**Pool cleaner driven by booster-pump water**

**Who and why**
- Owners of in-ground pools want leaves and silt gone without electricity in the water.
- We already make the debris bags, feed hoses and wall fittings for such cleaners, and sell them through pool dealers. We lack the cleaner itself.

**What it does**
- A pressure-side cleaner that drives itself over the floor at 0.2 to 0.35 m/s, frees itself from walls and climbs coved ones.
- Picks up leaves, and hard debris up to 10 mm thick and 30 mm across. Debris stays in the bag when the pump stops.
- Stirs up fine silt for the pool's filter; the owner can turn this down.
- Comes back onto its wheels after tipping over, also with the pump off.

**Supply and interfaces**
- Filtered water, 2.8 bar and up to 50 l/min at the cleaner; never over 3.5 bar.
- Feed hose of 5/8 inch bore, from above.
- Bag collar: fits a 72 mm round neck with two opposed pins 14 mm below its rim. Pins 6.5 mm across, heads 9.5 mm, 94 mm over both heads; a 4 mm key in front.
- The full bag weighs 0.5 kg.

**Limits**
- Without bag and hoses: at most 550 mm long, 280 mm wide, 400 mm high and 4 kg dry.
- Lifted from the pool by hand: 50 N at the grip.
- Chlorinated water up to 35 °C, full sun, knocks against the pool's edge.

**Service**
- Dealers see a leak or trapped debris inside before they open anything.
- They reach the drive with ordinary hand tools.

**Business**
- 30,000 a year.
- Works cost at most US$80, without bag and feed hose.

# The design

### What the water has to do

One hose brings everything. I share out 42 l/min of the 50: 6 to drive the wheels, 16 to lift debris, 9 to push from behind and 11 to a tail hose that whips silt off the floor. At 2.8 bar a jet leaves at about 22 m/s.

The load cases are 3.5 bar in every passage, 50 N at the handle, a jammed wheel, and the head's own weight under water. I estimate that weight at 6.1 N, with 4.7 N on the front tyres.

Positions below are in millimetres from the floor, midway between the axles, with x toward the tail.

### Layout

| Choice | Taken | Alternative | Why it loses |
|---|---|---|---|
| Drive | Water turbine on the front wheels, helped by a thrust jet | Thrust jet alone | It gives a push but sets no speed, and 0.2 to 0.35 m/s is asked |
| Reduction | One stage, 17.5 to 1, in the wheel's rim | Two-stage gearbox | Another gear pair, shaft and case, against the cost aim |
| Suction | Two jets at the tube's walls, 34.6 mm apart | One jet in the middle | An 8.6 mm riser in a 64.3 mm bore leaves 28 mm a side; 30 is asked |
| Tyres | 30 mm wide, 246 over both | 50 mm wide | 286 over both; 280 is allowed |

The tyres are 175 mm across on a 226 mm wheelbase. They reach 4.5 mm ahead of the shells, so a wall meets rubber first and the wheels can climb or turn the head away. There is no steering.

### From jet to tyre

The nozzle of 2.4 mm fires down on the turbine's front paddles, 29 mm from the shaft. On a standing wheel, 0.1 kg/s × 22 m/s × 0.029 m gives 0.064 N·m. After losses I count on 0.04 N·m at half speed.

The front tyres grip with about 4.7 N × 0.6 = 2.8 N. That needs 2.8 × 0.0875 / 17.5 = 0.014 N·m at the shaft, so the tyres slip long before the turbine stalls.

Ten teeth of module 0.8 are cut into each end of the 10 mm shaft. They mesh with 175 teeth inside the wheel's rim, on centres of 66 mm. At 525 rpm the wheels turn at 30 rpm: π × 0.175 × 0.5 = 0.27 m/s. The paddles dip 15.5 mm below the frame into the flooded pan, and their drag holds the speed down.

For a jam I take 0.12 N·m, all on one wheel: 0.12 / 0.004 = 30 N at the teeth. Over 8 mm of face, with a form factor of 0.4, that is 30 / (8 × 0.8 × 0.4) = 12 MPa in acetal.

The mesh relies on one moulding. The frame's pockets locate the axle blocks and the shaft's bearing blocks to 0.05 mm a side, so nobody sets the gears by hand.

### Lifting debris and keeping it

The shell's floor runs 13 mm above the pool's. A funnel leads into the vertical vacuum tube, where two 3.2 mm jets blow upward. The tube ends in the 72 mm neck for the bag. A rubber flapper with two petals closes it when the flow stops, but for narrow slits and a 10 mm hole at its tip.

The bag's two pins snap into the tube. They come out again, because the cowl must lift off over it.

### Pressure path

The feed mast stands behind the tube and carries the hose spigot, the tail's outlet with its throttle screw, and the turbine's outlet. A manifold under the deck feeds the vacuum jets and the thrust jet. Two M4 bolts clamp the deck between mast and manifold, and one O-ring seals them. At 3.5 bar the mast's wall sees 0.35 × 8.8 / 2.2 = 1.4 MPa.

The body floods, so no shaft needs a seal. The inner hoses and the tail are bought hose of 3/8 inch bore, held by clips; at the tail's end the last collar squeezes the hose onto its nozzle. There are no cables.

### Staying upright

A foam float sits high on the mast's arm, and a brass bar lies low in the bottom shell. The float lifts 2.8 N at 325 mm; the rest sinks with 8.9 N at 82 mm. About the floor line that is 2.8 × 325 − 8.9 × 82 = 180 N·mm in favour of righting. It is little, and leaves out the bag, so it is to be tested with a full one. The height of 391 mm overall is there for this: with mast and float 50 mm lower, only 2.8 × 275 − 8.9 × 82 = 40 N·mm would be left. The float can be moved 20 mm along its arm, which trims nose against tail but adds nothing here. More brass would load the tyres, but it lies above the floor line, so it would take from this margin and hurt climbing too.

### Materials and processes at 30,000 a year

| Pieces | Material | Process, and what it asks |
|---|---|---|
| Frame, turbine cover and elbow, shaft shield | ABS | Injection moulded; under the covers, away from most of the sun |
| Cowl, wheel caps, vacuum tube and jets, mast, manifold, thrust retainer | ASA | Injection moulded; stands sunlight; slides form the cross passages |
| Top and bottom shell | Smoked PC | Injection moulded; show the inner hoses, take knocks |
| Wheels, rotor, star sleeves, bearing blocks, bayonet pins, thrust jet | Acetal | Injection moulded; slides well and swells little |
| Stub axles | PBT-GF30 | Injection moulded, one shape for four corners |
| Tyres; flapper | TPU; EPDM | Moulded, stretched on |
| Shaft | Stainless 316 | Sawn, turned, hobbed, cross-drilled |
| Grille, axle plates | Stainless 316 | Stamped |
| Spacers; ballast | Acetal; brass C360 | Sawn from tube; sawn from bar and drilled |
| Float; scrubber | Foam | Moulded; cut from tube |
| Hose collars; wear rings, tail nozzle | HDPE; PA6 | Injection moulded |

Walls are mostly 2 to 3 mm. All four wheels are the same moulding, so the rear ones carry unused teeth but need no second mould.

Bought parts are the hoses and clips, screws, nuts, washers, inserts, the rotor's spring pin, O-rings and ball bearings. The bearings have acetal rings and glass balls, which can't rust and run in water without grease.

Two large mouldings never match exactly. Each shell is therefore located at one place, and its other seats have more play.

### Assembly and service

1. Build up the shaft with rotor, spacers and bearing blocks, and lower it into the frame. Add the shield and the turbine cover.
2. Clamp in the axles and fit the wheels.
3. Bolt mast and manifold through the deck. Fit tube, jets and hoses.
4. Add top shell, grille and cowl, screwed from below, then the bayonet pins.
5. Close the bottom shell with its ballast. Add caps, tail, float and flapper.

For service, flapper, pins, float and tail come off, then eleven screws free the covers. The inner hoses stay connected.

### Check against the brief

| Target | Verdict |
|---|---|
| 0.2 to 0.35 m/s | Missed where play opens the gears' centres by over 0.2 mm and the teeth bottom; otherwise to be tested, with 0.27 expected. The nozzle's size needs a tank |
| Frees itself from walls | To be tested; the tyres lead by 4.5 mm |
| Climbs coved walls | Missed: thrust jet 3 N and tail 2.7 N make 5.7 N against 6.1 N, and the rest would have to come from tyre grip, which the weight doesn't give on an upright wall. The tail whips and can be turned down, so the thrust jet must lift alone: through wider bores it must take the 8 l/min to spare and 3 of the tail's 11, 3 × 20 / 9 = 6.7 N. With the high float that swings the rear wheels off the wall, by 6.7 × 72 + 180 = 662 N·mm, so the jet must also blow upward, through a taller slot, to press them back; the angle and the lift it leaves have to be worked out, and floor speed and silt tested again |
| Debris 10 mm thick, 30 across | Room met: 13 mm under the floor, 34.6 between the jets. Lift, of leaves too, and how far the flapper opens, to be tested |
| Debris stays in the bag | Missed for small pieces, the rest to be tested; the flapper closes the neck but for narrow slits and a 10 mm hole, through which small pieces can fall back. Its petals must close without gaps; how easily they then open has to be tested |
| Silt stirred, adjustable | Adjustment met, five turns to shut; effect to be tested |
| Rights itself | To be tested with a full bag, pump on and off; the margin, 180 N·mm without it, is small. A bag that pulls on its pins, 239 mm up, with over 180 / 239 = 0.75 N cancels it, so a full one's weight under water has to be worked out and the float sized for it |
| 2.8 bar, 50 l/min | To be tested; 42 l/min estimated, and all 50 with the stronger thrust jet |
| 3.5 bar | Mast wall at 1.4 MPa; joints and hoses to be tested |
| Feed hose and bag | Hose met: 16 mm spigot. Bag missed: neck, pins and key are as given, but its collar fits 72 mm and must pass over the flapper, 79 mm across. The flapper must go inside the tube, and the bead on the rim, the pins' raised seats and the 9.5 mm flanges that rest on them must go; the pins' new hold and the passage left for debris have to be worked out |
| Full bag, 0.5 kg | To be tested on the pins |
| 550 × 280 × 400 mm | Met: 457 × 246 × 391, or 477 long with the float trimmed out |
| 4 kg | To be weighed; 3.3 kg estimated |
| 50 N at the grip | Handle bar at about 50 × 80 / 4 / 200 mm³ = 5 MPa; its screwed bosses to be tested |
| Water, sun and knocks | To be tested; of the steels, the rotor's 301 spring pin resists chlorine least |
| Dealer's view and access | View met: the smoked shells show the turbine's hose from above and the two jet hoses, which lie under the deck, from below. Debris in the tube shows through its open funnel, and in the pan or at the paddles through the bottom shell. A bottom shell of ASA would hide these. PC has a higher price, and the shell's 1400 cm² of 2.5 mm wall weigh about 350 × (1.20 − 1.07) = 46 g more in it, so there is no brass bar at the front, which would add 7.6 × (8.5 − 1) = 57 g under water. Access met with ordinary hand tools: a cross-head screwdriver for the covers, the turbine and the wheels, a flat one to prise off the wheel caps, pliers for the tail's clip |
| 30,000 a year | Not shown yet: moulding and stamping suit it, but cycle times for 120,000 wheels and 30,000 hobbed shafts, and the hours of assembly, have to be worked out |
| US$80 | Not costed: pieces, bought parts, moulds and assembly must be priced before release; served by the single gear stage, one wheel and one axle for all corners, and no shaft seals |

The gear mesh is the tightest fit. Contact is no longer continuous if the centres close by more than 0.39 mm, and play and run-out may use 0.35. If the centres open instead, the teeth bottom after 0.2, which the same play exceeds. Both gears need deeper and wider tooth gaps that allow 0.35; the thinner teeth have to be worked out, and the mesh has to be tested. The head also has no strainer of its own, so it depends on the filtered supply.

### Bag, walls and gears: not ready to build

The model that follows still lacks the changes to thrust jet and tail nozzle, flapper, tube and bag pins, and gears. Each serves a need of the brief, so all of them hold up its release.

design.py (build123d, millimetres) builds the pieces and their assembly, and ends with product, the parts list, where each made piece names the folder of its shop programs. Its other words: bodies: what moves as one, the first standing still; joins: how the copies of a body hold; joints: a tree, each at 0 in the pose drawn; holds_by: the pair that keeps a setting, or hand, or load; stops: copies that meet at the end of a range; couples: gears, screws, belts and cables; rolls: how it runs on the floor; order: each copy with the way it comes from, and how far; show: about six seconds of the product at work; comes_out: pulls right out; slack: loose by nature, but captive; along: threaded on before the wire is fixed; flexes: a piece that bends as the hinge; in_place: wound, tied or threaded where it sits; limbs: a latch, tab or flap that bends as part of its piece; yearly: how many are made in a year; spec: the ratings, loads, sizes and flows of such a product; drives: what moves each axis; tools: tool points with their payload. Part 1 of 3:

FILE: design.py
"""Pressure-side pool cleaner: four wheels, a water turbine, a vacuum tube and a sweep hose.

The nose points to -x and the cleaner's left side is -y. The origin lies on the floor, midway between the axles."""

import functools
import math
from bisect import bisect
from itertools import accumulate

from build123d import *


WALL = 2.5
DRAFT = 1
LEAN, TAPER = math.tan(math.radians(DRAFT)), math.tan(math.radians(0.55))  # the draft of walls, and that of seats and bores
SHUT_OFF = 5  # the lean of faces on which the halves of a mould shut
ROOT_R = WALL / 2  # in the inside corners of the mouldings
SUB = Mode.SUBTRACT

# Wheels. Heights in a wheel count outward from the tyre's inner face.
TYRE_R, TYRE_W, TYRE_LIP_R, WEAR_R = 87.5, 30, 77, 84
AXLE_X, AXLE_Z, WHEEL_Y = 113, TYRE_R, 93
TYRE_BED = 84.6
RIM_R = TYRE_BED + 1  # the tyre is drawn as moulded, and the rim stretches it
WEB_IN, WEB_OUT = 14.7, 17.2
WEB_RIBS, WEB_RIB_R, WEB_RIB_T = 9, 46, 1.7  # they brace the web against the hub
CAP_R, CAP_EDGE, CAP_CROWN, CAP_WALL = 66, 20.5, 28.5, 2
CAP_SEAT_R, CAP_LIP, CAP_CATCHES, CAP_PLAY, CAP_CATCH = 67.2, 18.3, 3, 0.1, 0.7
VENT_R, VENT_W, VENTS = 12, 2, 6
BEARING_BORE, BEARING_D, BEARING_W = 12, 28, 8  # size 6001
BEARING_AT, SEAT_RIBS, SEAT_PRESS, SEAT_PLAY = (-4, 12.3), 8, 0.02, 0.03  # on the diameter: a plastic bearing's turning ring is a light press, and its other ring is loose
AXLE_END = BEARING_AT[1] + BEARING_W + 0.3
WASHER_BORE, WASHER_D, WASHER_T = 5.3, 15, 1.2  # DIN 9021 M5
HUB_SCREW_D, HUB_SCREW_L, HUB_PILOT = 4.8, 19, 4.1  # it forms its own thread in the axle

# One stage of 10 to 175 full teeth. The contact ratio is 1.4, and stays over 1 until the centres close by 0.39.
# Seats and bearings leave them 0.25 of play and the ring runs out by 0.1; they may open by 0.2 before the teeth bottom.
MODULE, PINION_TEETH, RING_TEETH, PRESSURE_ANGLE, SHIFT, BACKLASH = 0.8, 10, 175, 25, 0.25, 0.25
RING_FACE = 8  # the straight length of the ring's teeth, from its mouth
SHAFT_X = -AXLE_X + MODULE * (RING_TEETH - PINION_TEETH) / 2
SHAFT_D, SHAFT_HALF, SHAFT_CHAMFER, SPLINE_L = MODULE * (PINION_TEETH + 2 + 2 * SHIFT), 104, 0.5, 32
RELIEF_D, RELIEF_W = 6.2, 7.5  # room for the hob to run out

# Shells. A station is the x and z of the ridge, how far the middle sinks under it, the ridge's y, and the depth of the shoulder.
BODY_HALF, SEAM_Z, SEAM_GAP = 88, AXLE_Z, 0.2
NOSE, TAIL = (-196, SEAM_Z, 10, 74, 12), (191, SEAM_Z, 15, 74, 12)
TOP = (NOSE, (-192, 118, 9, 71, 15), (-176, 148, 9, 68, 18), (-149, 171, 9, 66, 20), (-112, 185, 9, 64, 21), (-65, 181, 2, 50, 28), (-12, 177, 0, 28, 44),
       (45, 184, 0, 32, 37), (100, 196, 0, 40, 32), (146, 185, 0, 56, 24), (175, 154, 5, 68, 17), (187, 118, 14, 72, 14), TAIL)
PAN = (NOSE, (-190, 59, 12, 76, 10), (-171, 31, 15, 78, 9), (-140, 15, 13, 79, 8), (-100, 13, 6, 79, 8), (-45, 13, 0, 79, 8), (20, 13, 0, 79, 8),
       (75, 13, 0, 79, 8), (110, 13, 5, 79, 8), (141, 17, 12, 79, 8), (168, 34, 15, 78, 9), (186, 60, 15, 76, 10), TAIL)
PAN_Z, SKIN_STEPS = PAN[6][1], 10
INTAKE_X, INTAKE_Y, FUNNEL_Z, FUNNEL_LAP, THROAT_R = 36, 64, 56, 4, 29.2  # the funnel's neck stands inside the vacuum tube
REAR_SLOT_Y, REAR_SLOT_W, REAR_SLOT_Z = 19, 28, (52, 83)
PAN_SCREWS, PAN_POST_Z, PAN_SOCKET = ((-150, -62), (-150, 62), (-20, 16), (160, -62), (160, 62)), 84, 2.5  # each post has a socket for the frame's boss
PAN_PILOT, PILOT_D, SOCKET_D = PAN_SCREWS[2], 8.6, 9.6  # the middle socket locates the shell; the four far ones are wider
SCREW_HOLE, WELL_D, WELL_BOSS = 5.3, 9.2, 13.4  # room for the shells' screws and their heads: two mouldings may differ by 1 over their length
TONGUE, TONGUE_H, TONGUE_PLAY = (1.35, 2.35), 2.2, 0.15  # its faces lie so far inside the skin; it stands in a rebate of the top shell
DRAIN_X, DRAIN_Y, DRAIN = (-80, 95), 70, (14, 6)  # in the lowest line of the floor
DIMPLE_X, DIMPLE_D = -22, 16  # in the underside
SHELL_OPENING, SHELL_SLOT = 48, 34  # half widths under the cowl
SIDE_RIB_X = 8

# Cowl. A row of the collar is its height, its front x and its half width.
COWL_HALF = ((-210, 47), (-100, 52), (20, 55), (120, 60), (215, 54))  # x and half width
COWL_Z, COWL_GAP, CHIN_Z, CHIN_R = 98, 0.2, 102, 12
COWL_TOP = COWL_GAP + WALL
COLLAR = ((168, -91, 51), (185, -70, 47.5), (205, -45, 44.5), (228, -13, 41.5))
COLLAR_X, COLLAR_BACK, COLLAR_BLEND = 38, 85, 3
COLLAR_RIM = ((-40, 226), (40, 217), (88, 205), (125, 188))
SLOT_HALF, SLOT_LIP = 28.5, ((98, 172), (126, 153), (150, 140), (165, COWL_Z))  # the lip's lower edge
TIE = ((66, 44.8), (106, 29.8))  # x and y of a rib from the collar to the lip
HANDLE_X, HANDLE_BAR, HANDLE_Z, HANDLE_HOLE, HANDLE_BLEND = 220, 14, 113, 40, 1.5
CHEEK = ((194, 114, 18), (186, 150, 60), (162, 179, 50), (142, 183))  # x, z and radius, from the handle up to where it sinks into the cowl
WINDOW_W, WINDOW_H, WINDOW_Z, BEZEL = 76, 28, 124, 4
GRILLE_X, GRILLE_Z, GRILLE_W, GRILLE_H, GRILLE_T, GRILLE_LEAN = -180, 106, 82, 38, 0.6, 18
MESH_PITCH, MESH_OPEN = (5.2, 4.4), 0.7  # a flat perforated sheet
COWL_SCREWS = [(x, s * y, z) for x, y, z in ((-130, 38, 157), (128, 43, 173), (158, 45, 152)) for s in (-1, 1)]  # x, y and the top of the frame's tower
COWL_BOSS, CUP_PLAY = 8.4, (0.6, 1.4)  # the top shell's front cups locate the cowl at the grille; the rear ones are wider

# Frame, axle mounts and shaft bearings
DECK_Z, SKIRT_Z, FRAME_HALF, FRAME_X = 105, 70, 84, (-168, 171)
UNDER_DECK = DECK_Z - WALL
FRAME_NOTCH_X, FRAME_NOTCH_HALF = 145, 33
BLOCK_X, BLOCK_W, BLOCK_H, BLOCK_SCREWS = (-9, 25), 24, 13, (0, 16)
POCKET_PLAY = 0.05  # a side: the pockets' cheeks locate the axles and the shaft's bearings, and so set the gears' mesh
PLATE, PLATE_T = (32, 20), 1.5
AXLE_COLLAR_D, AXLE_TIP = 22, WHEEL_Y - FRAME_HALF + AXLE_END
JOURNAL_D, JOURNAL_W, JOURNAL_Y, EAR_X, EAR_T = 29, 12, 71.5, 21.5, 3.5
RACE_BORE, RACE_D, RACE_W, RACE_AT, RACE_PLAY = 15, 24, 5, 4.2, 0.06  # a ball bearing of size 6802, how deep it lies in its block, and its play there
SLEEVE_FLANGE, SLEEVE_FLANGE_D, SPACER_D, SPACER_BORE = 1.8, 17.6, 14, 10.4
DECK_HOLES = ((-18, -58, 13), (-18, -33, 13), (-18, -8, 13), (-74, -42, 13), (-76, -16, 17), (-74, 10, 13), (-108, 0, 17), (42, -62, 17), (42, 62, 17))
SHIELD_Y, SHIELD_HALF = (-68, 23), 12
SHIELD_SCREWS = ((-17, -61), (17, -61), (-17, 17.5))
INSERT_HOLE, INSERT_L, INSERT_HEAD, INSERT_BOSS = 5.6, 8, (7.1, 0.8), 11.6  # the hole for a knurl of 6.3; the head lies flush, and what is screwed down bears on it

# Ballast: a brass bar on the floor of the bottom shell, with its x and its length
REAR_WEIGHT = (112, 130)
WEIGHT_W, WEIGHT_H, WEIGHT_Z, WEIGHT_HOLE, WEIGHT_END = 20, 10, 31, 4.8, 10  # a screw stands WEIGHT_END from each end

# Turbine
TURBINE_Y, ROTOR_R, ROTOR_W, ROTOR_HUB, ROTOR_HUB_R, PADDLES = 42, 33, 18, 21, 8, 12
PIN_D, PIN_L, PIN_AT, PIN_HOLE = 2, 16, 6, 2.1  # a spring pin; PIN_HOLE is the hole in the rotor
CASE_R, CASE_HALF = 36, 11
COVER_SCREWS = ((-33, 19), (33, -19))
NOZZLE_X, NOZZLE_Z, NOZZLE_BORE, TOWER_Z = -29, 26, 2.4, 52  # measured from the shaft
ELBOW_Z, ELBOW_D, ELBOW_BORE, ELBOW_SEAT = 60, 10, 6.6, 12
ELBOW_TIP = TOWER_Z - ELBOW_SEAT - ELBOW_Z

# Vacuum tube and flapper
TUBE_X, TUBE_D, TUBE_TOP, TUBE_FOOT, TUBE_FOOT_D = 42, 72, 253, FUNNEL_Z + 0.3, 69
TUBE_BORE = ((TUBE_FOOT, 64.6), (DECK_Z, 63.6), (TUBE_TOP, 66.4))
BAYONET_Z, BAYONET_D, BAYONET_HEAD, BAYONET_Y, RIB_TOP = 239, 6.5, 9.5, 47, 223  # the pins take the bag's collar
BAYONET_SEAT, BAYONET_GRIP, BAYONET_BARB = TUBE_D / 2 + 1.2, 4.4, 0.4  # they snap into the tube's wall, and come out to let the cowl lift off
TUBE_EAR_X, TUBE_EAR_H = -43, 14
LUG_X, LUG_Z, LUG_H, LUG_T = 90, 224, 22, 3
FLAPPER_D, FLAPPER_TOP, FLAPPER_SLIT = 79, 287, 2
PETAL_R, PETAL_TIP_R, PETAL_T, PETAL_OPEN = 33, 6.5, 1.2, 45  # each half of the cone swings up by PETAL_OPEN
STRAP_W, STRAP_L = 12, 5  # the strap on which it hinges; its length is that in plan
JET_Z, JET_REACH, JET_RISE, JET_BORE, JET_SHANK, JET_KEY = 72, 14, 20, 3.2, 10.5, (3, 6.6)  # the key keeps a jet upright
JET_OFFSET, JET_SEAT, JET_BARB = 22.8, 31.3, TUBE_FOOT_D / 2 + 0.3  # from the tube's axis to a jet's mouth, flange and barb

# Mast, float and manifold
MAST_X, MAST_D, MAST_SHOULDER, MAST_TOP = 116, 22, 353, 391
MAST_BORE, MAST_THROAT, MAST_STEP = 17.6, MAST_SHOULDER - 2, 247
SPIGOT_D = 16  # takes a feed hose of 5/8 inch bore
FLOAT_Z, FLOAT_X, FLOAT_L, FLOAT_D = 325, 196, 120, 72
FLOAT_BORE, FLOAT_TRIM = 12.8, 20  # the bore is narrowest at the seam, and grips the arm, along which the float is set
EGG = ((1, 0), (0.96, 0.28), (0.85, 0.58), (0.65, 0.86), (0.46, 0.975), (0.31, 1))  # shares of the radius and of the half length
ARM_D, ARM_END, ARM_RIBS, ARM_PITCH = 14, 194, 10, 3
OUTLET_Z, OUTLET_D, OUTLET_X = 224, 16, 27
THROTTLE_X, THROTTLE_D, THROTTLE_L, THROTTLE_BOSS, THROTTLE_TRAVEL = 19, 6, 12, 14, 5  # on the far side
THROTTLE_BORE, THROTTLE_TAP = 4.4, THROTTLE_L + THROTTLE_TRAVEL - 0.1  # the screw's core is wider than the bore that it crosses
FEED_Z, FEED_Y, CROSS_Y, SPIGOT_L = 140, 12, -11, 21
MAST_SCREWS, FLANGE, FLANGE_T, FOOT_T = ((-17, 13), (17, -13)), (23, 19), 3.2, 4  # they clamp the deck between foot and manifold
RISER_D, RISER_TOP, SEAL_Z, SEAL_ROOT = 17.1, DECK_Z + 14, DECK_Z + 9, 15.05  # the manifold's riser plugs into the foot
THRUST_Y, BALL_X, BALL_D, CUP_D, THRUST_L = 16, 38, 11, 16, 14
RETAINER_T, RETAINER_EAR, RETAINER_BOSS = 2.7, 11.4, 7.4  # two screws draw the retainer onto the cup
SEAT_X = BALL_X - 4.95  # the O-ring's shoulder in the thrust jet's cup

# Hoses of 3/8 inch bore, and the tail
HOSE_BORE, HOSE_D, HOSE_RIBS, HOSE_RIB, BARB_L, CLAMP_W = 9.5, 13, 12, 0.3, 15, 6
HOSE_BEND = 3 * HOSE_D
TAIL_DROP = ((196, 0, OUTLET_Z, 90), (290, -8, 131, 500), (334, -27, 86, 90))  # x, y, z and the radius of each bend
TAIL_RINGS = ((364, -60, 48), (368, -172, 20), (326, -282, 17), (236, -358, 17), (122, -389, 17), (12, -353, 17), (-84, -288, 19))
TAIL_SLACK = ((373, -114, 28), (353, -230, 17), (286, -326, 17), (181, -380, 17), (65, -378, 17), (-38, -324, 17))  # the bends between two rings
TAIL_END, RING_BEND, SLACK_BEND = (-114, -258, 23), 45, 65
RINGS, RING_D, RING_BORE, RING_W = len(TAIL_RINGS), 32, 14.6, 11
BEAD_D, BEAD_L, BEAD_CONE, BEAD_AT = 23, 32, 8, 25
SCRUBBER_D, SCRUBBER_L, SCRUBBER_BORE, SCRUBBER_AT = 49, 67, 14, 20
TIP_D, TIP_L, TIP_BORE, TIP_BARB, TIP_HOOKS = 15, 84, 4, 28, (30, 42, 54, 66, 78)  # inside the scrubber and the last collar

CORNERS = [(sx, sy) for sx in (-1, 1) for sy in (-1, 1)]


# ---------------------------------------------------------------- shapes that several pieces use


def outline(*corners):
    """A face through corners (u, v), or (u, v, radius) where the corner is rounded."""
    if sum(a[0] * b[1] - a[1] * b[0] for a, b in zip(corners, corners[1:] + corners[:1])) < 0:
        corners = corners[::-1]
    face = Face(Wire.make_polygon([c[:2] for c in corners]))
    for u, v, radius in (c for c in corners if len(c) > 2):
        face = face.fillet_2d(radius, [min(face.vertices(), key=lambda p: math.hypot(p.X - u, p.Y - v))])
    return face


def mirrored(*corners):
    """An outline that is symmetric about u, from the corners of its upper half."""
    return outline(*corners, *((c[0], -c[1], *c[2:]) for c in corners[::-1] if c[1]))


def turned(*corners, at=(0, 0, 0), along=(0, 0, 1)):
    """The solid of revolution of corners (radius, height)."""
    return Plane(at, z_dir=along) * Solid.revolve(Plane.XZ * outline(*corners), 360, Axis.Z)


def rod(start, end, d, d_end=None):
    """A cylinder or cone between two points."""
    way = Vector(end) - Vector(start)
    plane = Plane(start, z_dir=way)
    return Solid.make_cone(d / 2, d_end / 2, way.length, plane) if d_end else Solid.make_cylinder(d / 2, way.length, plane)


def post(x, y, z0, z1, d, draft=DRAFT):
    """An upright boss or hole of diameter d at z0 that narrows toward z1; a negative draft widens it."""
    return rod((x, y, z0), (x, y, z1), d, draft and d - 2 * abs(z1 - z0) * math.tan(math.radians(draft)))


def boss(x, y, root, tip, d, draft=DRAFT):
    """An upright boss of diameter d at its root, where it flares into a level wall."""
    r, height, foot = d / 2, abs(tip - root), d / 2 + ROOT_R + 0.1
    return turned((0, -1), (foot, -1), (foot, 0), (r, 0, ROOT_R), (r - height * math.tan(math.radians(draft)), height), (0, height), at=(x, y, root), along=(0, 0, tip - root))


def dished(pocket, radius):
    """The pocket with all its edges rounded but those of its top."""
    solid = pocket.solid()
    return solid.fillet(radius, solid.edges() - solid.faces().sort_by(Axis.Z)[-1].edges())


def inside_corners(part):
    """The edges in which two faces meet in a sharp inside corner."""
    normals, corners = {}, []
    for face in part.faces():
        for edge in face.edges():
            normal = face.normal_at(edge @ 0.5)
            if normal.cross(normals.setdefault(edge, normal)).dot(edge % 0.5) < -0.5:
                corners.append(edge)
    return ShapeList(corners)


def drafted(face, z0, z1, draft=DRAFT):
    """The outline at z0, drawn to z1 with draft."""
    height = abs(z1 - z0)
    if draft < 0:
        wide = face.outer_wire().offset_2d(height * math.tan(math.radians(-draft)), Kind.INTERSECTION)
        return drafted(Face(wide), z1, z0, -draft)
    solid = Solid.extrude_taper(face, (0, 0, height), draft) if draft else Solid.extrude(face, (0, 0, height))
    return Pos(0, 0, z0) * (solid if z1 > z0 else solid.mirror(Plane.XY))


def pad(x0, x1, y0, y1, z0, z1, radius=0, draft=DRAFT):
    """A block with its sizes at z0 that narrows toward z1."""
    corner = (radius,) if radius else ()
    return drafted(outline(*((x, y, *corner) for x, y in ((x0, y0), (x1, y0), (x1, y1), (x0, y1)))), z0, z1, draft)


def across(face, y0, y1):
    """A side outline (x, z), drawn from y0 to y1."""
    return Solid.extrude(Plane.XZ.offset(-y0) * face, (0, y1 - y0, 0))


def barb(at, along, ridge=0.4):
    """A spigot for the hose, with a ridge behind its tapered end."""
    r = HOSE_BORE / 2
    return turned((0, 0), (r, 0), (r, BARB_L - 4), (r + ridge, BARB_L - 4), (r - 0.4, BARB_L), (0, BARB_L), at=at, along=along)


def seat_ribs(d, z0, z1):
    """The ribs that centre a bearing: their crests have no draft and lie on the diameter d, with a lead-in at each end."""
    crest = d / 2
    rib = turned((crest + 0.6, z0), (d / 2 + 1, z0), (d / 2 + 1, z1), (crest + 0.6, z1), (crest, z1 - 1.4), (crest, z0 + 1.4)) & pad(0, d, -0.6, 0.6, z0 - 1, z1 + 1, draft=0)
    return [Rot(0, 0, 360 * k / SEAT_RIBS) * rib for k in range(SEAT_RIBS)]


def eased(rows, steps=3):
    """More rows between the given ones, on curves that never overshoot them."""
    rates = [[v - u for u, v in zip(a, b)] for a, b in zip(rows, rows[1:])]
    first, last = ([r * (1 if k == 1 else 0.4) for k, r in enumerate(end)] for end in (rates[0], rates[-1]))
    slopes = [first, *([2 * p * q / (p + q) if p * q > 0 else 0 for p, q in zip(a, b)] for a, b in zip(rates, rates[1:])), last]
    blend = lambda t, a, b, p, q: (1 + 2 * t) * (1 - t) ** 2 * a + t * (1 - t) ** 2 * p + t * t * (3 - 2 * t) * b + t * t * (t - 1) * q
    return [[blend(i / steps, *column) for column in zip(rows[k], rows[k + 1], slopes[k], slopes[k + 1])] for k in range(len(rates)) for i in range(steps)] + [list(rows[-1])]


@functools.cache
def skin(stations, offset=0):
    """The body above or below the seam, lofted from side to side and grown by offset. It runs a little past the seam."""
    rows, up = eased(stations), 1 if stations is TOP else -1
    normals = [Vector(up * (a[1] - b[1]), up * (b[0] - a[0])).normalized() for a, b in zip(rows, rows[2:])]
    normals = [Vector(-1, 0), *normals, Vector(1, 0)]

    def rib(row, normal):
        """Points from the middle to the right side at one station, closer together round the shoulder."""
        x, z, sink, ridge, shoulder = row
        crown = [(ridge * t, sink * (1 - t**2) * (1 - t**6)) for t in (k / 40 for k in range(40))]
        turns = [math.radians(2 * k) for k in range(41)]
        edge = [(ridge + (BODY_HALF + offset - ridge) * math.sin(t) / math.sin(turns[-1]), (shoulder + offset) * (1 - math.cos(t))) for t in turns]
        fine = [Vector(x + normal.X * (offset - depth), y, z + normal.Y * (offset - depth)) for y, depth in crown + edge]
        run = [0, *accumulate((b - a).length for a, b in zip(fine, fine[1:]))]
        spots = [(bisect(run, s := run[-1] * (1 - (1 - k / SKIN_STEPS) ** 1.6)) - 1, s) for k in range(SKIN_STEPS)]
        points = [*(fine[i] + (fine[i + 1] - fine[i]) * ((s - run[i]) / (run[i + 1] - run[i])) for i, s in spots), fine[-1]]
        return [Vector(p.X, p.Y * (1 - LEAN * up * (p.Z - SEAM_Z) / BODY_HALF), p.Z) for p in points]

    def section(k):
        points = [Vector(p.X, math.copysign(p.Y, k), p.Z) for p in (r[abs(k)] for r in ribs)]
        points = [points[0] * 1.5 - points[1] * 0.5, *points[1:-1], points[-1] * 1.5 - points[-2] * 0.5]
        steps = [-0.5, *range(1, len(points) - 1), len(points) - 0.5]
        return Wire([Edge.make_spline(points, parameters=steps), Edge.make_line(points[-1], points[0])])

    ribs = [rib(row, normal) for row, normal in zip(rows, normals)]
    return Solid.make_loft([section(k) for k in range(-SKIN_STEPS, SKIN_STEPS + 1)])


NOTCHES = ((-AXLE_X, AXLE_COLLAR_D + 2), (AXLE_X, AXLE_COLLAR_D + 2), (SHAFT_X, SHAFT_D + 3))  # x and diameter


def shell_notches():
    """Where the axles and the turbine shaft pass between the shells."""
    return [rod((x, s * (BODY_HALF - 5), SEAM_Z), (x, s * (BODY_HALF + 2), SEAM_Z), d) for x, d in NOTCHES for s in (-1, 1)]


def seam_plan(inset, height):
    """The body's outline at the seam, so far inside the skin, drawn up from the bottom shell's rim."""
    face = (skin(PAN, -inset) & Face.make_rect(500, 500, Plane.XY.offset(SEAM_Z - SEAM_GAP))).face()
    return Solid.extrude(face, (0, 0, height))


def tongue():
    """The lip on the bottom shell's rim. It stops short of the notches and of the mast's slot."""
    gaps = [pad(x - d / 2 - 1, x + d / 2 + 1, -100, 100, SEAM_Z - 5, SEAM_Z + 5, draft=0) for x, d in NOTCHES]
    slot = pad(150, 200, -SHELL_SLOT - 1, SHELL_SLOT + 1, SEAM_Z - 5, SEAM_Z + 5, draft=0)
    return seam_plan(TONGUE[0], TONGUE_H).cut(Pos(0, 0, -1) * seam_plan(TONGUE[1], TONGUE_H + 2), slot, *gaps)


def rebate():
    return seam_plan(TONGUE[0] - TONGUE_PLAY, TONGUE_H + 0.3)


def window(grow, x0, x1, draft=0):
    """The nose's window, drawn along x."""
    w, h = WINDOW_W / 2 + grow, WINDOW_H / 2 + grow
    return Plane.YZ * pad(-w, w, WINDOW_Z - h, WINDOW_Z + h, x0, x1, 11 + grow, draft)


# ---------------------------------------------------------------- shells


def intake(grow=0):
    """The funnel: oblong at the floor, round at its left end, and round where it meets the vacuum tube."""
    def ring(z, x, y, left, right):
        x, y, left, right = (v + grow for v in (x, y, left, right))
        return (Pos(TUBE_X, 0, z) * outline((-x, -y, left), (x, -y, left), (x, y, right), (-x, y, right))).outer_wire()

    neck = lambda z, r: ring(z, r, r, r - 1, r - 1)
    mouth = ring(PAN_Z + 1.2, INTAKE_X + 1, INTAKE_Y + 1, INTAKE_X, 9) if grow else ring(PAN_Z - 1, INTAKE_X + 3, INTAKE_Y + 3, INTAKE_X + 2, 11)
    rings = [mouth, ring(PAN_Z + 4, INTAKE_X, INTAKE_Y, INTAKE_X - 1, 8), neck(FUNNEL_Z - 0.5, THROAT_R), neck(FUNNEL_Z + FUNNEL_LAP + (0 if grow else 0.1), THROAT_R - 0.4)]
    return Solid.make_loft(rings, ruled=True)


def rear_slots():
    low, high = REAR_SLOT_Z
    half = REAR_SLOT_W / 2
    return [Plane.YZ * drafted(outline((y - half, low, 11), (y + half, low, 11), (y + half, high, 3), (y - half, high, 3)), 155, 200, 0) for y in (-REAR_SLOT_Y, REAR_SLOT_Y)]


def screw_well(x, y, seat, mouth):
    """The well in which a screw's head goes up to its seat."""
    return post(x, y, seat, mouth, WELL_D, -0.6)


def drains():
    (length, width), top = DRAIN, PAN_Z + 6
    return [pad(x - length / 2, x + length / 2, y - width / 2, y + width / 2, top, PAN_Z - 1, 1, -DRAFT) for x in DRAIN_X for y in (-DRAIN_Y, DRAIN_Y)]


def weight_screw_places():
    x, length = REAR_WEIGHT
    return [(x, s * (length / 2 - WEIGHT_END)) for s in (-1, 1)]


def make_bottom_shell():
    socket = lambda x, y, r: turned((0, 0), (r, 0), (r + 0.05, PAN_SOCKET - 0.6), (r + 0.65, PAN_SOCKET), (0, PAN_SOCKET), at=(x, y, PAN_POST_Z))
    with BuildPart() as pan:
        add(skin(PAN))
        split(bisect_by=Plane.XY.offset(SEAM_Z - SEAM_GAP), keep=Keep.BOTTOM)
        add(skin(PAN, -WALL), mode=SUB)
        add([post(x, y, PAN_POST_Z + PAN_SOCKET, 5, WELL_BOSS, -0.6) & skin(PAN, -WALL / 2) for x, y in PAN_SCREWS])
        add([post(x, y, WEIGHT_Z, 5, 9, -DRAFT) & skin(PAN, -WALL / 2) for x, y in weight_screw_places()])
        add(intake(WALL))
        roots = inside_corners(pan.part)
        fillet(roots.filter_by_position(Axis.Z, 0, WEIGHT_Z), ROOT_R)
        fillet(roots.filter_by_position(Axis.Z, WEIGHT_Z, FUNNEL_Z - 5), ROOT_R / 2)  # less at the rear posts, where the steep wall would sink
        add(intake(), mode=SUB)
        add([screw_well(x, y, PAN_POST_Z - WALL, 5) for x, y in PAN_SCREWS], mode=SUB)
        add([socket(*at, (PILOT_D if at == PAN_PILOT else SOCKET_D) / 2) for at in PAN_SCREWS], mode=SUB)
        add([post(x, y, PAN_POST_Z + 1, PAN_POST_Z - 4, SCREW_HOLE + 0.1) for x, y in PAN_SCREWS], mode=SUB)
        add([post(x, y, WEIGHT_Z + 1, 5, 3.6, 0.5) & skin(PAN, 0.4 - WALL) for x, y in weight_screw_places()], mode=SUB)  # PC can crack round a tighter thread
        add(rear_slots() + shell_notches() + drains(), mode=SUB)
        add(rod((DIMPLE_X, 0, PAN_Z - 0.6), (DIMPLE_X, 0, PAN_Z + 0.6), DIMPLE_D + 2, DIMPLE_D - 2), mode=SUB)
        add(tongue())
    return pan.part


def grille_plane():
    lean = math.radians(GRILLE_LEAN)
    return Plane((GRILLE_X, 0, GRILLE_Z), x_dir=(0, -1, 0), z_dir=(-math.cos(lean), 0, math.sin(lean)))


def grille_recess(grow=0):
    """The flat seat in the nose on which the grille stands."""
    half, rise = GRILLE_W / 2 + 0.3 + grow, 60
    back = GRILLE_X + grow
    seat = outline((-205, GRILLE_Z - grow), (back, GRILLE_Z - grow), (back + rise * math.tan(math.radians(GRILLE_LEAN)), GRILLE_Z - grow + rise), (-205, GRILLE_Z - grow + rise))
    return across(seat, -half - 5, half + 5) & pad(-210, -150, -half, half, GRILLE_Z - 5, GRILLE_Z + 65, draft=-DRAFT)


def shell_opening():
    half = mirrored((-16, SHELL_OPENING, SHELL_OPENING - 1), (68, SHELL_OPENING, 20), (106, SHELL_SLOT, 20), (205, SHELL_SLOT))
    return drafted(half, SEAM_Z - 10, 210, -0.6)


def cowl_cup(x, y, z, grow=0):
    """The cup in the top shell that takes a boss of the cowl."""
    return post(x, y, z + 2 - grow, z + 35, COWL_BOSS + CUP_PLAY[x > 0] + 2 * grow, -DRAFT)


def make_top_shell():
    inside = skin(TOP, -WALL / 2)
    with BuildPart() as shell:
        add(skin(TOP))
        split(bisect_by=Plane.XY.offset(SEAM_Z), keep=Keep.TOP)
        add(skin(TOP, -WALL), mode=SUB)
        add(grille_recess(WALL) & inside)
        add([cowl_cup(*at, 2) & inside for at in COWL_SCREWS])
        fillet(inside_corners(shell.part), ROOT_R)
        add([pad(SIDE_RIB_X - 0.6, SIDE_RIB_X + 0.6, s * 85 - 4, s * 85 + 4, DECK_Z + 0.5, 175, draft=-0.5) & inside for s in (-1, 1)])
        add([cowl_cup(*at) for at in COWL_SCREWS], mode=SUB)
        add([post(x, y, z - 1, z + 3, SCREW_HOLE + 0.1) for x, y, z in COWL_SCREWS], mode=SUB)
        add(grille_recess(), mode=SUB)
        add(window(0, -200, GRILLE_X + 17), mode=SUB)
        add([shell_opening(), *shell_notches()], mode=SUB)
        add(rebate(), mode=SUB)
    return shell.part


def collar(grow=0):
    """The cowl's raised collar round the vacuum tube."""
    def ring(z, front, half):
        turns = [k * math.pi / 8 for k in range(16)]
        reach = lambda t: COLLAR_BACK + grow if math.cos(t) > 0 else COLLAR_X - front + 1.5 * grow
        return Wire([Edge.make_spline([(COLLAR_X + reach(t) * math.cos(t), (half + grow) * math.sin(t), z) for t in turns], periodic=True, parameters=list(range(17)))])

    return Solid.make_loft([ring(*row) for row in COLLAR])


def under_collar_rim(lower=0):
    rim = Edge.make_spline(list(COLLAR_RIM))
    (x0, z0), (x1, z1) = COLLAR_RIM[0], COLLAR_RIM[-1]
    side = Face(Wire([rim, *Wire.make_polygon([(x1, z1), (x1 + 5, 150), (-100, 150), (-100, z0), (x0, z0)], close=False).edges()]))
    return Pos(0, 0, -lower) * across(side, -60, 60)


def cowl_plan(inset=0):
    (nose, *sides, (x, half)), end = [(x, half - inset) for x, half in COWL_HALF], HANDLE_X - inset
    return drafted(mirrored(nose, *((*corner, 700) for corner in sides), (x - inset, half, 8 - inset), (end, 20, 120), (end, 0)), COWL_Z - inset, 235, 0.6)


def handle_ramp(inset=0):
    """The handle, and the cheeks that rise from it on both sides of the slot."""
    foot, knee, crown, (x, z) = CHEEK
    return across(outline((x, COWL_Z - 5), (230, COWL_Z - 5), (230, HANDLE_Z - 2 - inset), (foot[0] - 0.8 * inset, foot[1] - inset, foot[2] + inset),
                          (knee[0] - inset, knee[1] - 0.4 * inset, knee[2] - inset), (crown[0] - 0.5 * inset, crown[1] - inset, crown[2] - inset), (x, z - inset)), -62, 62)


def cowl_slot(grow=0, draft=-0.6):
    """The slot for the mast, which widens to the hole of the handle."""
    half, wide, end = SLOT_HALF + grow, HANDLE_HOLE + grow, HANDLE_X - HANDLE_BAR + grow
    return drafted(mirrored((SLOT_LIP[0][0] - 4 if grow else 60, half), (187 - grow / 2, half, 6), (193 - grow / 2, wide, 5), (end, wide, 5)), COWL_Z - 8, 235, draft)


def handle(inset, slot, blend):
    """The handle and its cheeks, solid, with their upper edges blended; or, inset by the wall, the channel under them."""
    with BuildPart() as grip:
        add(handle_ramp(inset) & cowl_plan(inset))
        add(slot, mode=SUB)
        walls = grip.faces().filter_by(lambda face: abs(face.normal_at().Z) < 0.1).edges()
        tops = grip.faces().filter_by(lambda face: face.normal_at().Z > 0.1).edges()
        fillet([edge for edge in tops if edge in walls and edge.center().X > CHEEK[-1][0] + 1], blend)
    return grip.part


def over_lip_edge():
    """All that lies above the lower edge of the slot's lip."""
    return across(outline(*SLOT_LIP[:2], (*SLOT_LIP[2], 25), SLOT_LIP[3], (230, COWL_Z), (230, 230), (SLOT_LIP[0][0] - 10, 230)), -60, 60)


def under_cowl(lip):
    """The room under the cowl, rounded along the root of the slot's lip."""
    room = (skin(TOP, COWL_GAP) - (lip & over_lip_edge())).solid()
    beside_slot = room.edges().filter_by(lambda edge: SLOT_HALF < abs(edge.center().Y) < SHELL_SLOT)
    return room.fillet(ROOT_R, beside_slot.sort_by(SortBy.LENGTH)[-2:])


def tie(side):
    """A rib under the cowl that carries the slot's lip on into the collar. It deepens toward the lip."""
    (x0, y0), (x1, y1) = TIE
    plan = outline(*((x, side * y) for x, y in ((x0, y0 - 1), (x1, y1 - 1), (x1, y1 + 1.2), (x0, y0 + 1.2))))
    return drafted(plan, 200, 160, 0.6) & across(outline((x0 - 1, 183), (92, 170), (x1 + 1, 168), (x1 + 1, 205), (x0 - 1, 205)), -60, 60) & skin(TOP, COWL_TOP - 1.3)


def chin():
    """What is cut from the cowl's nose to leave its lower edge and round corners."""
    half = COWL_HALF[0][1] + 1.2
    kept = Plane.YZ * pad(-half, half, CHIN_Z, 160, -210, -170, CHIN_R, 0)
    return pad(-208, -172, -60, 60, SEAM_Z - 10, CHIN_Z + CHIN_R - 1, draft=0) - kept


def make_cowl():
    lip = cowl_slot(2, -1.2)
    before_grille = grille_plane() * (pad(-60, 60, 1, 55, GRILLE_T + 0.1, 30, draft=0) + pad(-60, 60, GRILLE_H + 0.15, 55, 0.1, 30, draft=0))
    with BuildPart() as cowl:
        add(skin(TOP, COWL_TOP))
        add(collar() & under_collar_rim())
        fillet(cowl.edges(Select.NEW).sort_by(SortBy.LENGTH)[-1], COLLAR_BLEND)
        add(cowl_plan(), mode=Mode.INTERSECT)
        add(handle(0, cowl_slot(), HANDLE_BLEND))
        add(window(BEZEL, -168, -205, 3) & skin(TOP, COWL_TOP + 1.3))
        add(under_cowl(lip), mode=SUB)
        add(handle(WALL, lip, ROOT_R), mode=SUB)
        add([collar(-WALL), cowl_slot()], mode=SUB)
        add([window(0, -205, -160), chin()], mode=SUB)
        add([tie(s) - cowl_slot(0.5) for s in (-1, 1)])
        for y in (1.4 - GRILLE_W / 2, GRILLE_W / 2 - 1.4):  # ribs that keep the grille on its seat
            add(pad(-200, -160, y - 0.6, y + 0.6, GRILLE_Z, 156, draft=-0.5) & before_grille & skin(TOP, COWL_TOP - 1.3))
        corners = inside_corners(cowl.part)
        ribs = corners.filter_by(lambda edge: edge.center().X < 0 and abs(edge.center().Y) > WINDOW_W / 2).sort_by(SortBy.LENGTH)[-4:]
        ties = corners.filter_by_position(Axis.X, TIE[0][0], TIE[1][0]).filter_by(lambda edge: abs(edge.center().Y) > SHELL_SLOT).sort_by(SortBy.LENGTH)[-2:]
        fillet(ribs + ties, ROOT_R / 2)
        add([post(x, y, z + 2, z + 35, COWL_BOSS, -0.6) & skin(TOP, COWL_TOP - 1.3) for x, y, z in COWL_SCREWS])
        add([post(x, y, z + 1, z + 35, 3.5, 0.5) & skin(TOP, COWL_GAP + 0.4) for x, y, z in COWL_SCREWS], mode=SUB)
    return cowl.part


def mesh_holes():
    """The corners of the grille's diamond holes, in staggered rows."""
    (dx, dy), half = MESH_PITCH, MESH_OPEN / 2
    centres = [(dx * (k + row % 2 / 2), GRILLE_H / 2 + row * dy / 2) for row in range(-7, 8) for k in range(-7, 8 - row % 2)]
    return [[(x - half * dx, y), (x, y - half * dy), (x + half * dx, y), (x, y + half * dy)] for x, y in centres]


def make_grille():
    with BuildPart() as grille:
        with BuildSketch():
            with Locations((0, GRILLE_H / 2)):
                RectangleRounded(GRILLE_W, GRILLE_H, 2)
            add([outline(*hole) for hole in mesh_holes()], mode=SUB)
        extrude(amount=GRILLE_T)
    return grille.part


# ---------------------------------------------------------------- frame


def frame_plan(inset=0):
    (front, rear), half, notch = FRAME_X, FRAME_HALF - inset, FRAME_NOTCH_HALF + inset
    return mirrored((front + inset, half, 10 - inset), (rear - inset, half, 10 - inset), (rear - inset, notch, 5 - inset), (FRAME_NOTCH_X - inset, notch, 3 + inset))


def axle_screw_places():
    return [(sx * (AXLE_X - x), sy * (FRAME_HALF - BLOCK_W / 2)) for sx, sy in CORNERS for x in BLOCK_SCREWS]


def journal_screw_places():
    return [(SHAFT_X + sx * EAR_X, sy * (JOURNAL_Y + JOURNAL_W / 2)) for sx, sy in CORNERS]


def deck_screw_places():
    return [(SHAFT_X + x, y) for x, y in SHIELD_SCREWS] + [(SHAFT_X + x, TURBINE_Y + y) for x, y in COVER_SCREWS]


def turbine_well(grow=0):
    r, half = CASE_R + grow, CASE_HALF + grow
    top = DECK_Z + 1 - grow
    with BuildSketch() as side:
        with BuildLine():
            low = ThreePointArc((-r, AXLE_Z + 1), (0, AXLE_Z - r), (r, AXLE_Z + 1))
            Polyline(low @ 1, (r + 0.4, top), (-r - 0.4, top), low @ 0)
        make_face()
    return Pos(SHAFT_X, TURBINE_Y) * (across(side.face(), -20, 20) & pad(-50, 50, -half, half, DECK_Z + 2, 40, draft=0.6))


def frame_pockets(grow=0):
    """The recesses in the deck: for the axle blocks, the shaft's bearings, the shaft and the turbine."""
    top, floor, pockets, corner = DECK_Z + 1 - grow, AXLE_Z - BLOCK_H / 2 - grow, [], ROOT_R + grow
    play = lambda z: POCKET_PLAY + grow - (AXLE_Z - z) * LEAN  # at the floor z, so that the cheeks fit at the axles' height
    for sx, sy in CORNERS:
        xs = sorted((sx * (AXLE_X - BLOCK_X[0] + play(floor)), sx * (AXLE_X - BLOCK_X[1] - play(floor))))
        ys = sorted((sy * (FRAME_HALF - BLOCK_W - play(floor)), sy * (FRAME_HALF + 5)))
        pockets.append(dished(pad(*xs, *ys, floor, top, draft=-DRAFT), corner))
    for sy in (-1, 1):
        low = max(AXLE_Z - JOURNAL_D / 2 - 0.8 - grow, SKIRT_Z)
        half, ys = JOURNAL_D / 2 + play(low), sorted((sy * (JOURNAL_Y - 3 - grow), sy * (FRAME_HALF + 5)))
        seat = pad(SHAFT_X - half, SHAFT_X + half, *ys, low, top, draft=-DRAFT)
        pockets.append(seat if low == SKIRT_Z else dished(seat, corner))  # its underside lies flush with the skirt's edge
    half = SPACER_D / 2 + 2 + grow
    trough = pad(SHAFT_X - half, SHAFT_X + half, -JOURNAL_Y - 2, JOURNAL_Y + 2, AXLE_Z - half, top, draft=-DRAFT)
    return [*pockets, dished(trough, corner), dished(turbine_well(grow), corner)]


def thrust_arch():
    """The opening for the thrust jet in the frame's rear skirt. Its sides lean for the mould's shut-off."""
    low, high, half = SKIRT_Z - 10, JET_Z + 18, 10.5
    foot = half + (high - low) * math.tan(math.radians(SHUT_OFF))
    return Plane.YZ * drafted(outline((THRUST_Y - foot, low), (THRUST_Y + foot, low), (THRUST_Y + half, high, 8), (THRUST_Y - half, high, 8)), FRAME_NOTCH_X - 5, FRAME_NOTCH_X + 4, 0)


def insert_hole(x, y, z):
    r, (head, deep) = INSERT_HOLE / 2, INSERT_HEAD
    return turned((0, 1), (head / 2 + 0.1, 1), (head / 2 + 0.1, -deep), (r, -deep), (r, -12), (0, -12), at=(x, y, z))


def make_frame():
    floor = AXLE_Z - BLOCK_H / 2
    outside = drafted(frame_plan(), SKIRT_Z, DECK_Z, 0.6)
    with BuildPart() as frame:
        add(outside)
        add(drafted(frame_plan(WALL), SKIRT_Z - 1, UNDER_DECK, 0.6), mode=SUB)
        within = drafted(frame_plan(1), 40, DECK_Z - 1, 0.3)
        for walls in frame_pockets(WALL):
            add(walls & within)
        fillet(inside_corners(frame.part), ROOT_R)
        add([boss(x, y, floor - WALL, floor - INSERT_L - 1, INSERT_BOSS) for x, y in axle_screw_places()])
        add([boss(x, y, UNDER_DECK, DECK_Z - INSERT_L - 2, INSERT_BOSS) & within for x, y in journal_screw_places()])
        add([boss(x, y, UNDER_DECK, DECK_Z - 9, 7.4) for x, y in deck_screw_places()])
        add([boss(x, y, UNDER_DECK, PAN_POST_Z, 8.95) for x, y in PAN_SCREWS])
        add([boss(x, y, DECK_Z, z, WELL_BOSS + 2 * (z - DECK_Z) * TAPER, 0.55) for x, y, z in COWL_SCREWS])
        for pocket in frame_pockets():
            add(pocket, mode=SUB)
        add([screw_well(x, y, z - WALL, UNDER_DECK - 1) for x, y, z in COWL_SCREWS], mode=SUB)
        add([post(x, y, z + 1, z - 4, SCREW_HOLE + 0.1) for x, y, z in COWL_SCREWS], mode=SUB)
        add([insert_hole(x, y, floor) for x, y in axle_screw_places()], mode=SUB)
        add([insert_hole(x, y, DECK_Z) for x, y in journal_screw_places()], mode=SUB)
        add([post(x, y, DECK_Z + 1, DECK_Z - 10, 2.8, 0.5) for x, y in deck_screw_places()], mode=SUB)
        add([post(x, y, PAN_POST_Z - 1, DECK_Z - 2, 3.4, 0.5) for x, y in PAN_SCREWS], mode=SUB)
        screws = [(TUBE_X + TUBE_EAR_X, 0), *((MAST_X + x, y) for x, y in MAST_SCREWS)]
        through = [*DECK_HOLES, (TUBE_X, 0, TUBE_FOOT_D + 0.6), (MAST_X, 0, RISER_D + 2 * ROOT_R + 0.6), *((x, y, 4.6) for x, y in screws)]
        add([post(x, y, UNDER_DECK - 0.5, DECK_Z + 1, d, -DRAFT) for x, y, d in through], mode=SUB)
        split(bisect_by=Plane.XY.offset(SKIRT_Z), keep=Keep.TOP)  # the turbine's outlet, through which the paddles dip into the flooded pan
        add(thrust_arch(), mode=SUB)
    return frame.part


def make_rear_weight():
    length = REAR_WEIGHT[1]
    with BuildPart() as bar:
        Box(WEIGHT_W, length, WEIGHT_H, align=(Align.CENTER, Align.CENTER, Align.MIN))
        with GridLocations(0, length - 2 * WEIGHT_END, 1, 2):
            Hole(WEIGHT_HOLE / 2)
    return bar.part


def make_stub_axle():
    """The axle lies along +y; its block is the same above and below, so that one moulding serves all four corners."""
    (x0, x1), half = BLOCK_X, BLOCK_H / 2
    shoulder = WHEEL_Y - FRAME_HALF + BEARING_AT[0]
    seat, end = (BEARING_BORE - SEAT_PLAY) / 2, AXLE_TIP
    with BuildPart() as axle:
        for s in (-1, 1):
            block = pad(x0, x1, -BLOCK_W, 1.1, 0, s * half, 2)
            add(block.fillet(ROOT_R + 0.25, block.faces().sort_by(Axis.Z)[0 if s < 0 else -1].edges()))  # it clears the corners of its pocket
            add(pad(x0 + WALL, x1 - WALL, WALL - BLOCK_W, -1, s * 1.3, s * (half + 1), 1, -DRAFT), mode=SUB)
            add([post(x, -BLOCK_W / 2, 0, s * half, 10) for x in BLOCK_SCREWS])
        add(turned((0, 0.3), (AXLE_COLLAR_D / 2, 0.3), (AXLE_COLLAR_D / 2, 2.4), (6.9, 2.6), (6.9, shoulder), (seat, shoulder),
                   (seat, end - 0.5), (seat - 0.5, end), (0, end), along=(0, 1, 0)))
        add(turned((0, 1), (HUB_PILOT / 2 - 0.15, 1), (HUB_PILOT / 2 + 0.12, end - 1), (HUB_SCREW_D / 2 + 0.1, end), (0, end), along=(0, 1, 0)), mode=SUB)
        for s in (-1, 1):
            add([post(x, -BLOCK_W / 2, 0, s * (half + 1), 4.3, -0.55) for x in BLOCK_SCREWS], mode=SUB)
    return axle.part


def make_axle_plate():
    with BuildPart() as plate:
        with BuildSketch():
            RectangleRounded(*PLATE, 2)
            with GridLocations(BLOCK_SCREWS[1] - BLOCK_SCREWS[0], 0, 2, 1):
                Circle(2.25, mode=SUB)
        extrude(amount=PLATE_T)
    return plate.part


# ---------------------------------------------------------------- turbine and shaft


def pinion_outline(play=0, tip=0):
    """The involute teeth, one of them on +x, grown by play and lengthened by tip."""
    pitch_r, angle = MODULE * PINION_TEETH / 2, math.radians(PRESSURE_ANGLE)
    base_r, root_r, tip_r = pitch_r * math.cos(angle), pitch_r + MODULE * (SHIFT - 1.25) + play, SHAFT_D / 2 + play + tip
    involute = lambda a: math.tan(a) - a
    half = lambda r: (math.pi / 2 + 2 * SHIFT * math.tan(angle)) / PINION_TEETH + involute(angle) - involute(math.acos(min(base_r / (r - play), 1))) + 0.8 * play / r
    edges, step = [], 2 * math.pi / PINION_TEETH
    for k in range(PINION_TEETH):
        at = lambda r, side, turn=k * step: (r * math.cos(turn + side * half(r)), r * math.sin(turn + side * half(r)))
        flank = (base_r + play, (base_r + SHAFT_D / 2) / 2 + play, tip_r)
        edges += [Edge.make_line(at(root_r, -1), at(flank[0], -1)), Edge.make_three_point_arc(*(at(r, -1) for r in flank)),
                  Edge.make_three_point_arc(at(tip_r, -1), at(tip_r, 0), at(tip_r, 1)), Edge.make_three_point_arc(*(at(r, 1) for r in flank[::-1])),
                  Edge.make_line(at(flank[0], 1), at(root_r, 1)), Edge.make_line(at(root_r, 1), at(root_r, -1, (k + 1) * step))]
    return Face(Wire(edges))

def make_turbine_shaft():
    r, neck, teeth = SHAFT_D / 2, RELIEF_D / 2, SHAFT_HALF - SPLINE_L
    half = ((r, teeth - RELIEF_W), (neck, teeth - RELIEF_W), (neck, teeth), (r, teeth), (r, SHAFT_HALF - SHAFT_CHAMFER), (r - SHAFT_CHAMFER, SHAFT_HALF), (0, SHAFT_HALF))
    gaps = Face(Wire.make_circle(r + 1)) - pinion_outline(tip=0.05)
    with BuildPart() as shaft:
        revolve(Plane.XZ * mirrored(*half), Axis.Z)
        for s in (-1, 1):
            extrude(Pos(0, 0, s * teeth) * gaps, SPLINE_L, dir=(0, 0, s), mode=SUB)
        add(rod((-SHAFT_D, 0, TURBINE_Y + PIN_AT), (SHAFT_D, 0, TURBINE_Y + PIN_AT), PIN_D), mode=SUB)
    return shaft.part


def make_rotor(drilled=True):
    """The pin's hole lies between two paddles."""
    hub, bore = ROTOR_HUB / 2, SHAFT_D / 2 + 0.08
    with BuildPart() as rotor:
        revolve(Plane.XZ * mirrored((bore, 0), (bore + hub * TAPER, hub), (ROTOR_HUB_R - 0.2, hub), (ROTOR_HUB_R, 1.2), (24, 1.1)), Axis.Z)
        for s in (-1, 1):
            paddle = pad(17, ROTOR_R, -1.1, 1.1, 0, s * ROTOR_W / 2)
            add([Rot(0, 0, 360 * k / PADDLES) * paddle for k in range(PADDLES)])
        fillet(inside_corners(rotor.part), 1)
        if drilled:
            add(Rot(0, 0, 180 / PADDLES) * rod((-ROTOR_HUB_R - 1, 0, PIN_AT), (ROTOR_HUB_R + 1, 0, PIN_AT), PIN_HOLE), mode=SUB)
    return rotor.part


def spacer(length):
    with BuildPart() as tube:
        with BuildSketch():
            Circle(SPACER_D / 2)
            Circle(SPACER_BORE / 2, mode=SUB)
        extrude(amount=length)
    return tube.part


SLEEVE_Y, SLEEVE_L = JOURNAL_Y + RACE_AT - SLEEVE_FLANGE, SLEEVE_FLANGE + JOURNAL_W - RACE_AT
LONG_SPACER_L, SHORT_SPACER_L = (SLEEVE_Y + s * TURBINE_Y - ROTOR_HUB / 2 - 0.4 for s in (1, -1))


def make_long_spacer():
    return spacer(LONG_SPACER_L)


def make_short_spacer():
    return spacer(SHORT_SPACER_L)


def make_star_sleeve():
    """It carries the shaft's teeth in the bearing's inner ring, which its ribs grip and against which its flange lies."""
    r, crest, flange, seat = RACE_BORE / 2 - 0.1, (RACE_BORE + SEAT_PRESS) / 2, SLEEVE_FLANGE_D / 2, SLEEVE_FLANGE + RACE_W
    rib = turned((r - 1, 1), (crest, 1), (crest, seat - 0.5), (r - 0.6, seat + 1.5), (r - 1, seat + 1.5)) & pad(0, flange, -0.6, 0.6, 0, SLEEVE_L, draft=0)
    with BuildPart() as sleeve:
        revolve(Plane.XZ * outline((0, 0), (flange, 0), (flange - 0.05, SLEEVE_FLANGE), (r, SLEEVE_FLANGE), (r - RACE_W * TAPER, seat), (r - 0.4, SLEEVE_L), (0, SLEEVE_L)), Axis.Z)
        add([Rot(0, 0, 360 * (k + 0.5) / PINION_TEETH) * rib for k in range(PINION_TEETH)])
        loft([pinion_outline(0.03 + 1.25 * SLEEVE_L * TAPER), Pos(0, 0, SLEEVE_L) * pinion_outline(0.03)], ruled=True, mode=SUB)
    return sleeve.part


def make_shaft_bearing():
    """The block of a ball bearing. The bore lies along z, and the ears, which sit on the deck, toward +y."""
    r, deck, reach = JOURNAL_D / 2, DECK_Z - AXLE_Z, EAR_X + 4.5
    seat, shoulder, hole = RACE_D / 2 + 0.1, RACE_AT + RACE_W, RACE_BORE / 2 + 0.3
    mouth = seat + shoulder * TAPER
    with BuildPart() as block:
        add(post(0, 0, 0, JOURNAL_W, JOURNAL_D, 0.55))
        add(pad(-8, 8, r - 4, deck + 1, 0, JOURNAL_W))
        add(pad(-reach, reach, deck - 0.03, deck + EAR_T + 0.04, 0, JOURNAL_W, 1, 0.55))
        add(pad(-5.6, 5.6, r + 0.2, deck + 0.8, 0, JOURNAL_W - 2.3, 1), mode=SUB)
        add(turned((0, 0), (mouth + 0.4, 0), (mouth, 0.4), (seat, shoulder), (seat - 1.4, shoulder), (seat - 1.5, shoulder + 0.6), (hole + 0.05, shoulder + 0.6), (hole, JOURNAL_W),
                   (0, JOURNAL_W)), mode=SUB)
        add(seat_ribs(RACE_D + RACE_PLAY, RACE_AT - 1.4, shoulder + 1.4))
        add([rod((s * EAR_X, deck - 1, JOURNAL_W / 2), (s * EAR_X, deck + EAR_T + 1, JOURNAL_W / 2), 4.5) for s in (-1, 1)], mode=SUB)
    return block.part


def make_shaft_shield():
    with BuildPart() as shield:
        with BuildSketch():
            with Locations((0, sum(SHIELD_Y) / 2)):
                RectangleRounded(2 * SHIELD_HALF, SHIELD_Y[1] - SHIELD_Y[0], 2)
            with Locations(*((x * 0.75, y) for x, y in SHIELD_SCREWS)):
                RectangleRounded(18, 10, 3)
            with Locations(*SHIELD_SCREWS):
                Circle(2, mode=SUB)
        extrude(amount=2)
    return shield.part


def cover_room(grow=0):
    """The inside of the turbine's cover, about the shaft: the hump and the box under the nozzle."""
    deck, half = DECK_Z - AXLE_Z, CASE_HALF + grow
    low = deck - 1 + grow
    hump = (rod((0, -20, 0), (0, 20, 0), 2 * (CASE_R + grow)) & pad(-50, 50, -half, half, low, 50)).solid()
    box = pad(-CASE_R - grow, -20 + grow, 0.5 - half, half - 0.5, low, deck + 17 + grow, 2.5 + grow / 2, 3)
    if grow < WALL:
        box = box.fillet(ROOT_R, box.faces().sort_by(Axis.Z)[-1].edges())
    return hump.fillet(ROOT_R + grow, hump.edges().filter_by(GeomType.ELLIPSE)) + box


def nozzle_bore():
    """The elbow's seat in the tower, and under it the nozzle, which narrows to its mouth."""
    r, floor = ELBOW_D / 2 + 0.05, TOWER_Z - ELBOW_SEAT - 0.3
    return turned((0, NOZZLE_Z), (NOZZLE_BORE / 2, NOZZLE_Z), (NOZZLE_BORE / 2 + 0.03, NOZZLE_Z + 2.5), (ELBOW_BORE / 2, floor), (r - ELBOW_SEAT * TAPER, floor), (r, TOWER_Z), (0, TOWER_Z),
                  at=(NOZZLE_X, 0, 0))


def make_turbine_cover():
    deck, top = DECK_Z - AXLE_Z, DECK_Z - AXLE_Z + 17
    with BuildPart() as cover:
        with BuildSketch(Plane.XY.offset(deck)):
            RectangleRounded(2 * CASE_R + 10, 2 * CASE_HALF + 10, 3)
            with Locations(*((x, y * 0.85) for x, y in COVER_SCREWS)):
                RectangleRounded(10, 16, 4)
            with Locations(*COVER_SCREWS):
                Circle(2, mode=SUB)
        extrude(amount=2)
        add(cover_room(WALL))
        add(rod((NOZZLE_X, 0, top + 1), (NOZZLE_X, 0, TOWER_Z), 16.5, 13.5))
        for level in (deck + 2, top + WALL):
            fillet(inside_corners(cover.part).filter_by_position(Axis.Z, level - 0.1, level + 0.1), ROOT_R)
        add(cover_room(), mode=SUB)
        add(rod((NOZZLE_X, 0, top + 1), (NOZZLE_X, 0, NOZZLE_Z), 9.6, 6.6))
        add(nozzle_bore(), mode=SUB)
    return cover.part


def elbow_passage():
    return rod((8 + BARB_L, 0, 0), (-3.4, 0, 0), 7.3, 6.8)


def make_turbine_elbow():
    """The corner is the origin; the water leaves downward."""
    r, seat, tip = ELBOW_D / 2, TOWER_Z - ELBOW_Z, ELBOW_TIP
    with BuildPart() as elbow:
        revolve(Plane.XZ * outline((0, tip), (r - 0.5, tip), (r - ELBOW_SEAT * TAPER, tip + 0.5), (r, seat), (6, seat), (6, seat + 2), (5.5, seat + 2), (5.5, 5.5, 4), (0, 5.5)), Axis.Z)
        add(rod((0, 0, 0), (8, 0, 0), 10.4))
        add(barb((8, 0, 0), (1, 0, 0)))
        add(elbow_passage(), mode=SUB)
        add(post(0, 0, tip, -0.5, ELBOW_BORE, 0.9), mode=SUB)
    return elbow.part


# ---------------------------------------------------------------- wheels


def ring_gear_room(height):
    """The room inside the ring gear at that height, with a gap on +x. The teeth are straight where the pinion runs."""
    pitch_r, slope = MODULE * RING_TEETH / 2, math.tan(math.radians(PRESSURE_ANGLE))
    gap = MODULE * (math.pi / 2 + 2 * SHIFT * slope) + BACKLASH
    root_r, tip_r = pitch_r + MODULE * (SHIFT + 1.35), pitch_r + MODULE * (SHIFT - 1)
    size, points = 1 - 0.022 * max(height - WALL - RING_FACE, 0) / pitch_r, []
    for k in range(RING_TEETH):
        for r, side in ((tip_r, -1), (root_r, -1), (root_r, 1), (tip_r, 1)):
            turn = 2 * math.pi * k / RING_TEETH + side * (gap / 2 - (r - pitch_r) * slope) / r
            points.append((size * r * math.cos(turn), size * r * math.sin(turn), height))
    return Wire.make_polygon(points)


def wheel_windows():
    """T-shaped windows in the web, through which the mould forms the lips that hold the cap."""
    arc = pad(61, 70, -12, 12, WEB_IN - 1, CAP_LIP, draft=0) & post(0, 0, 0, 30, 2 * CAP_SEAT_R + 0.4, 0)
    return [Rot(0, 0, 360 * k / CAP_CATCHES) * (arc + pad(50, 63, -2, 2, WEB_IN - 1, CAP_LIP, 1.5, 0)) for k in range(CAP_CATCHES)]
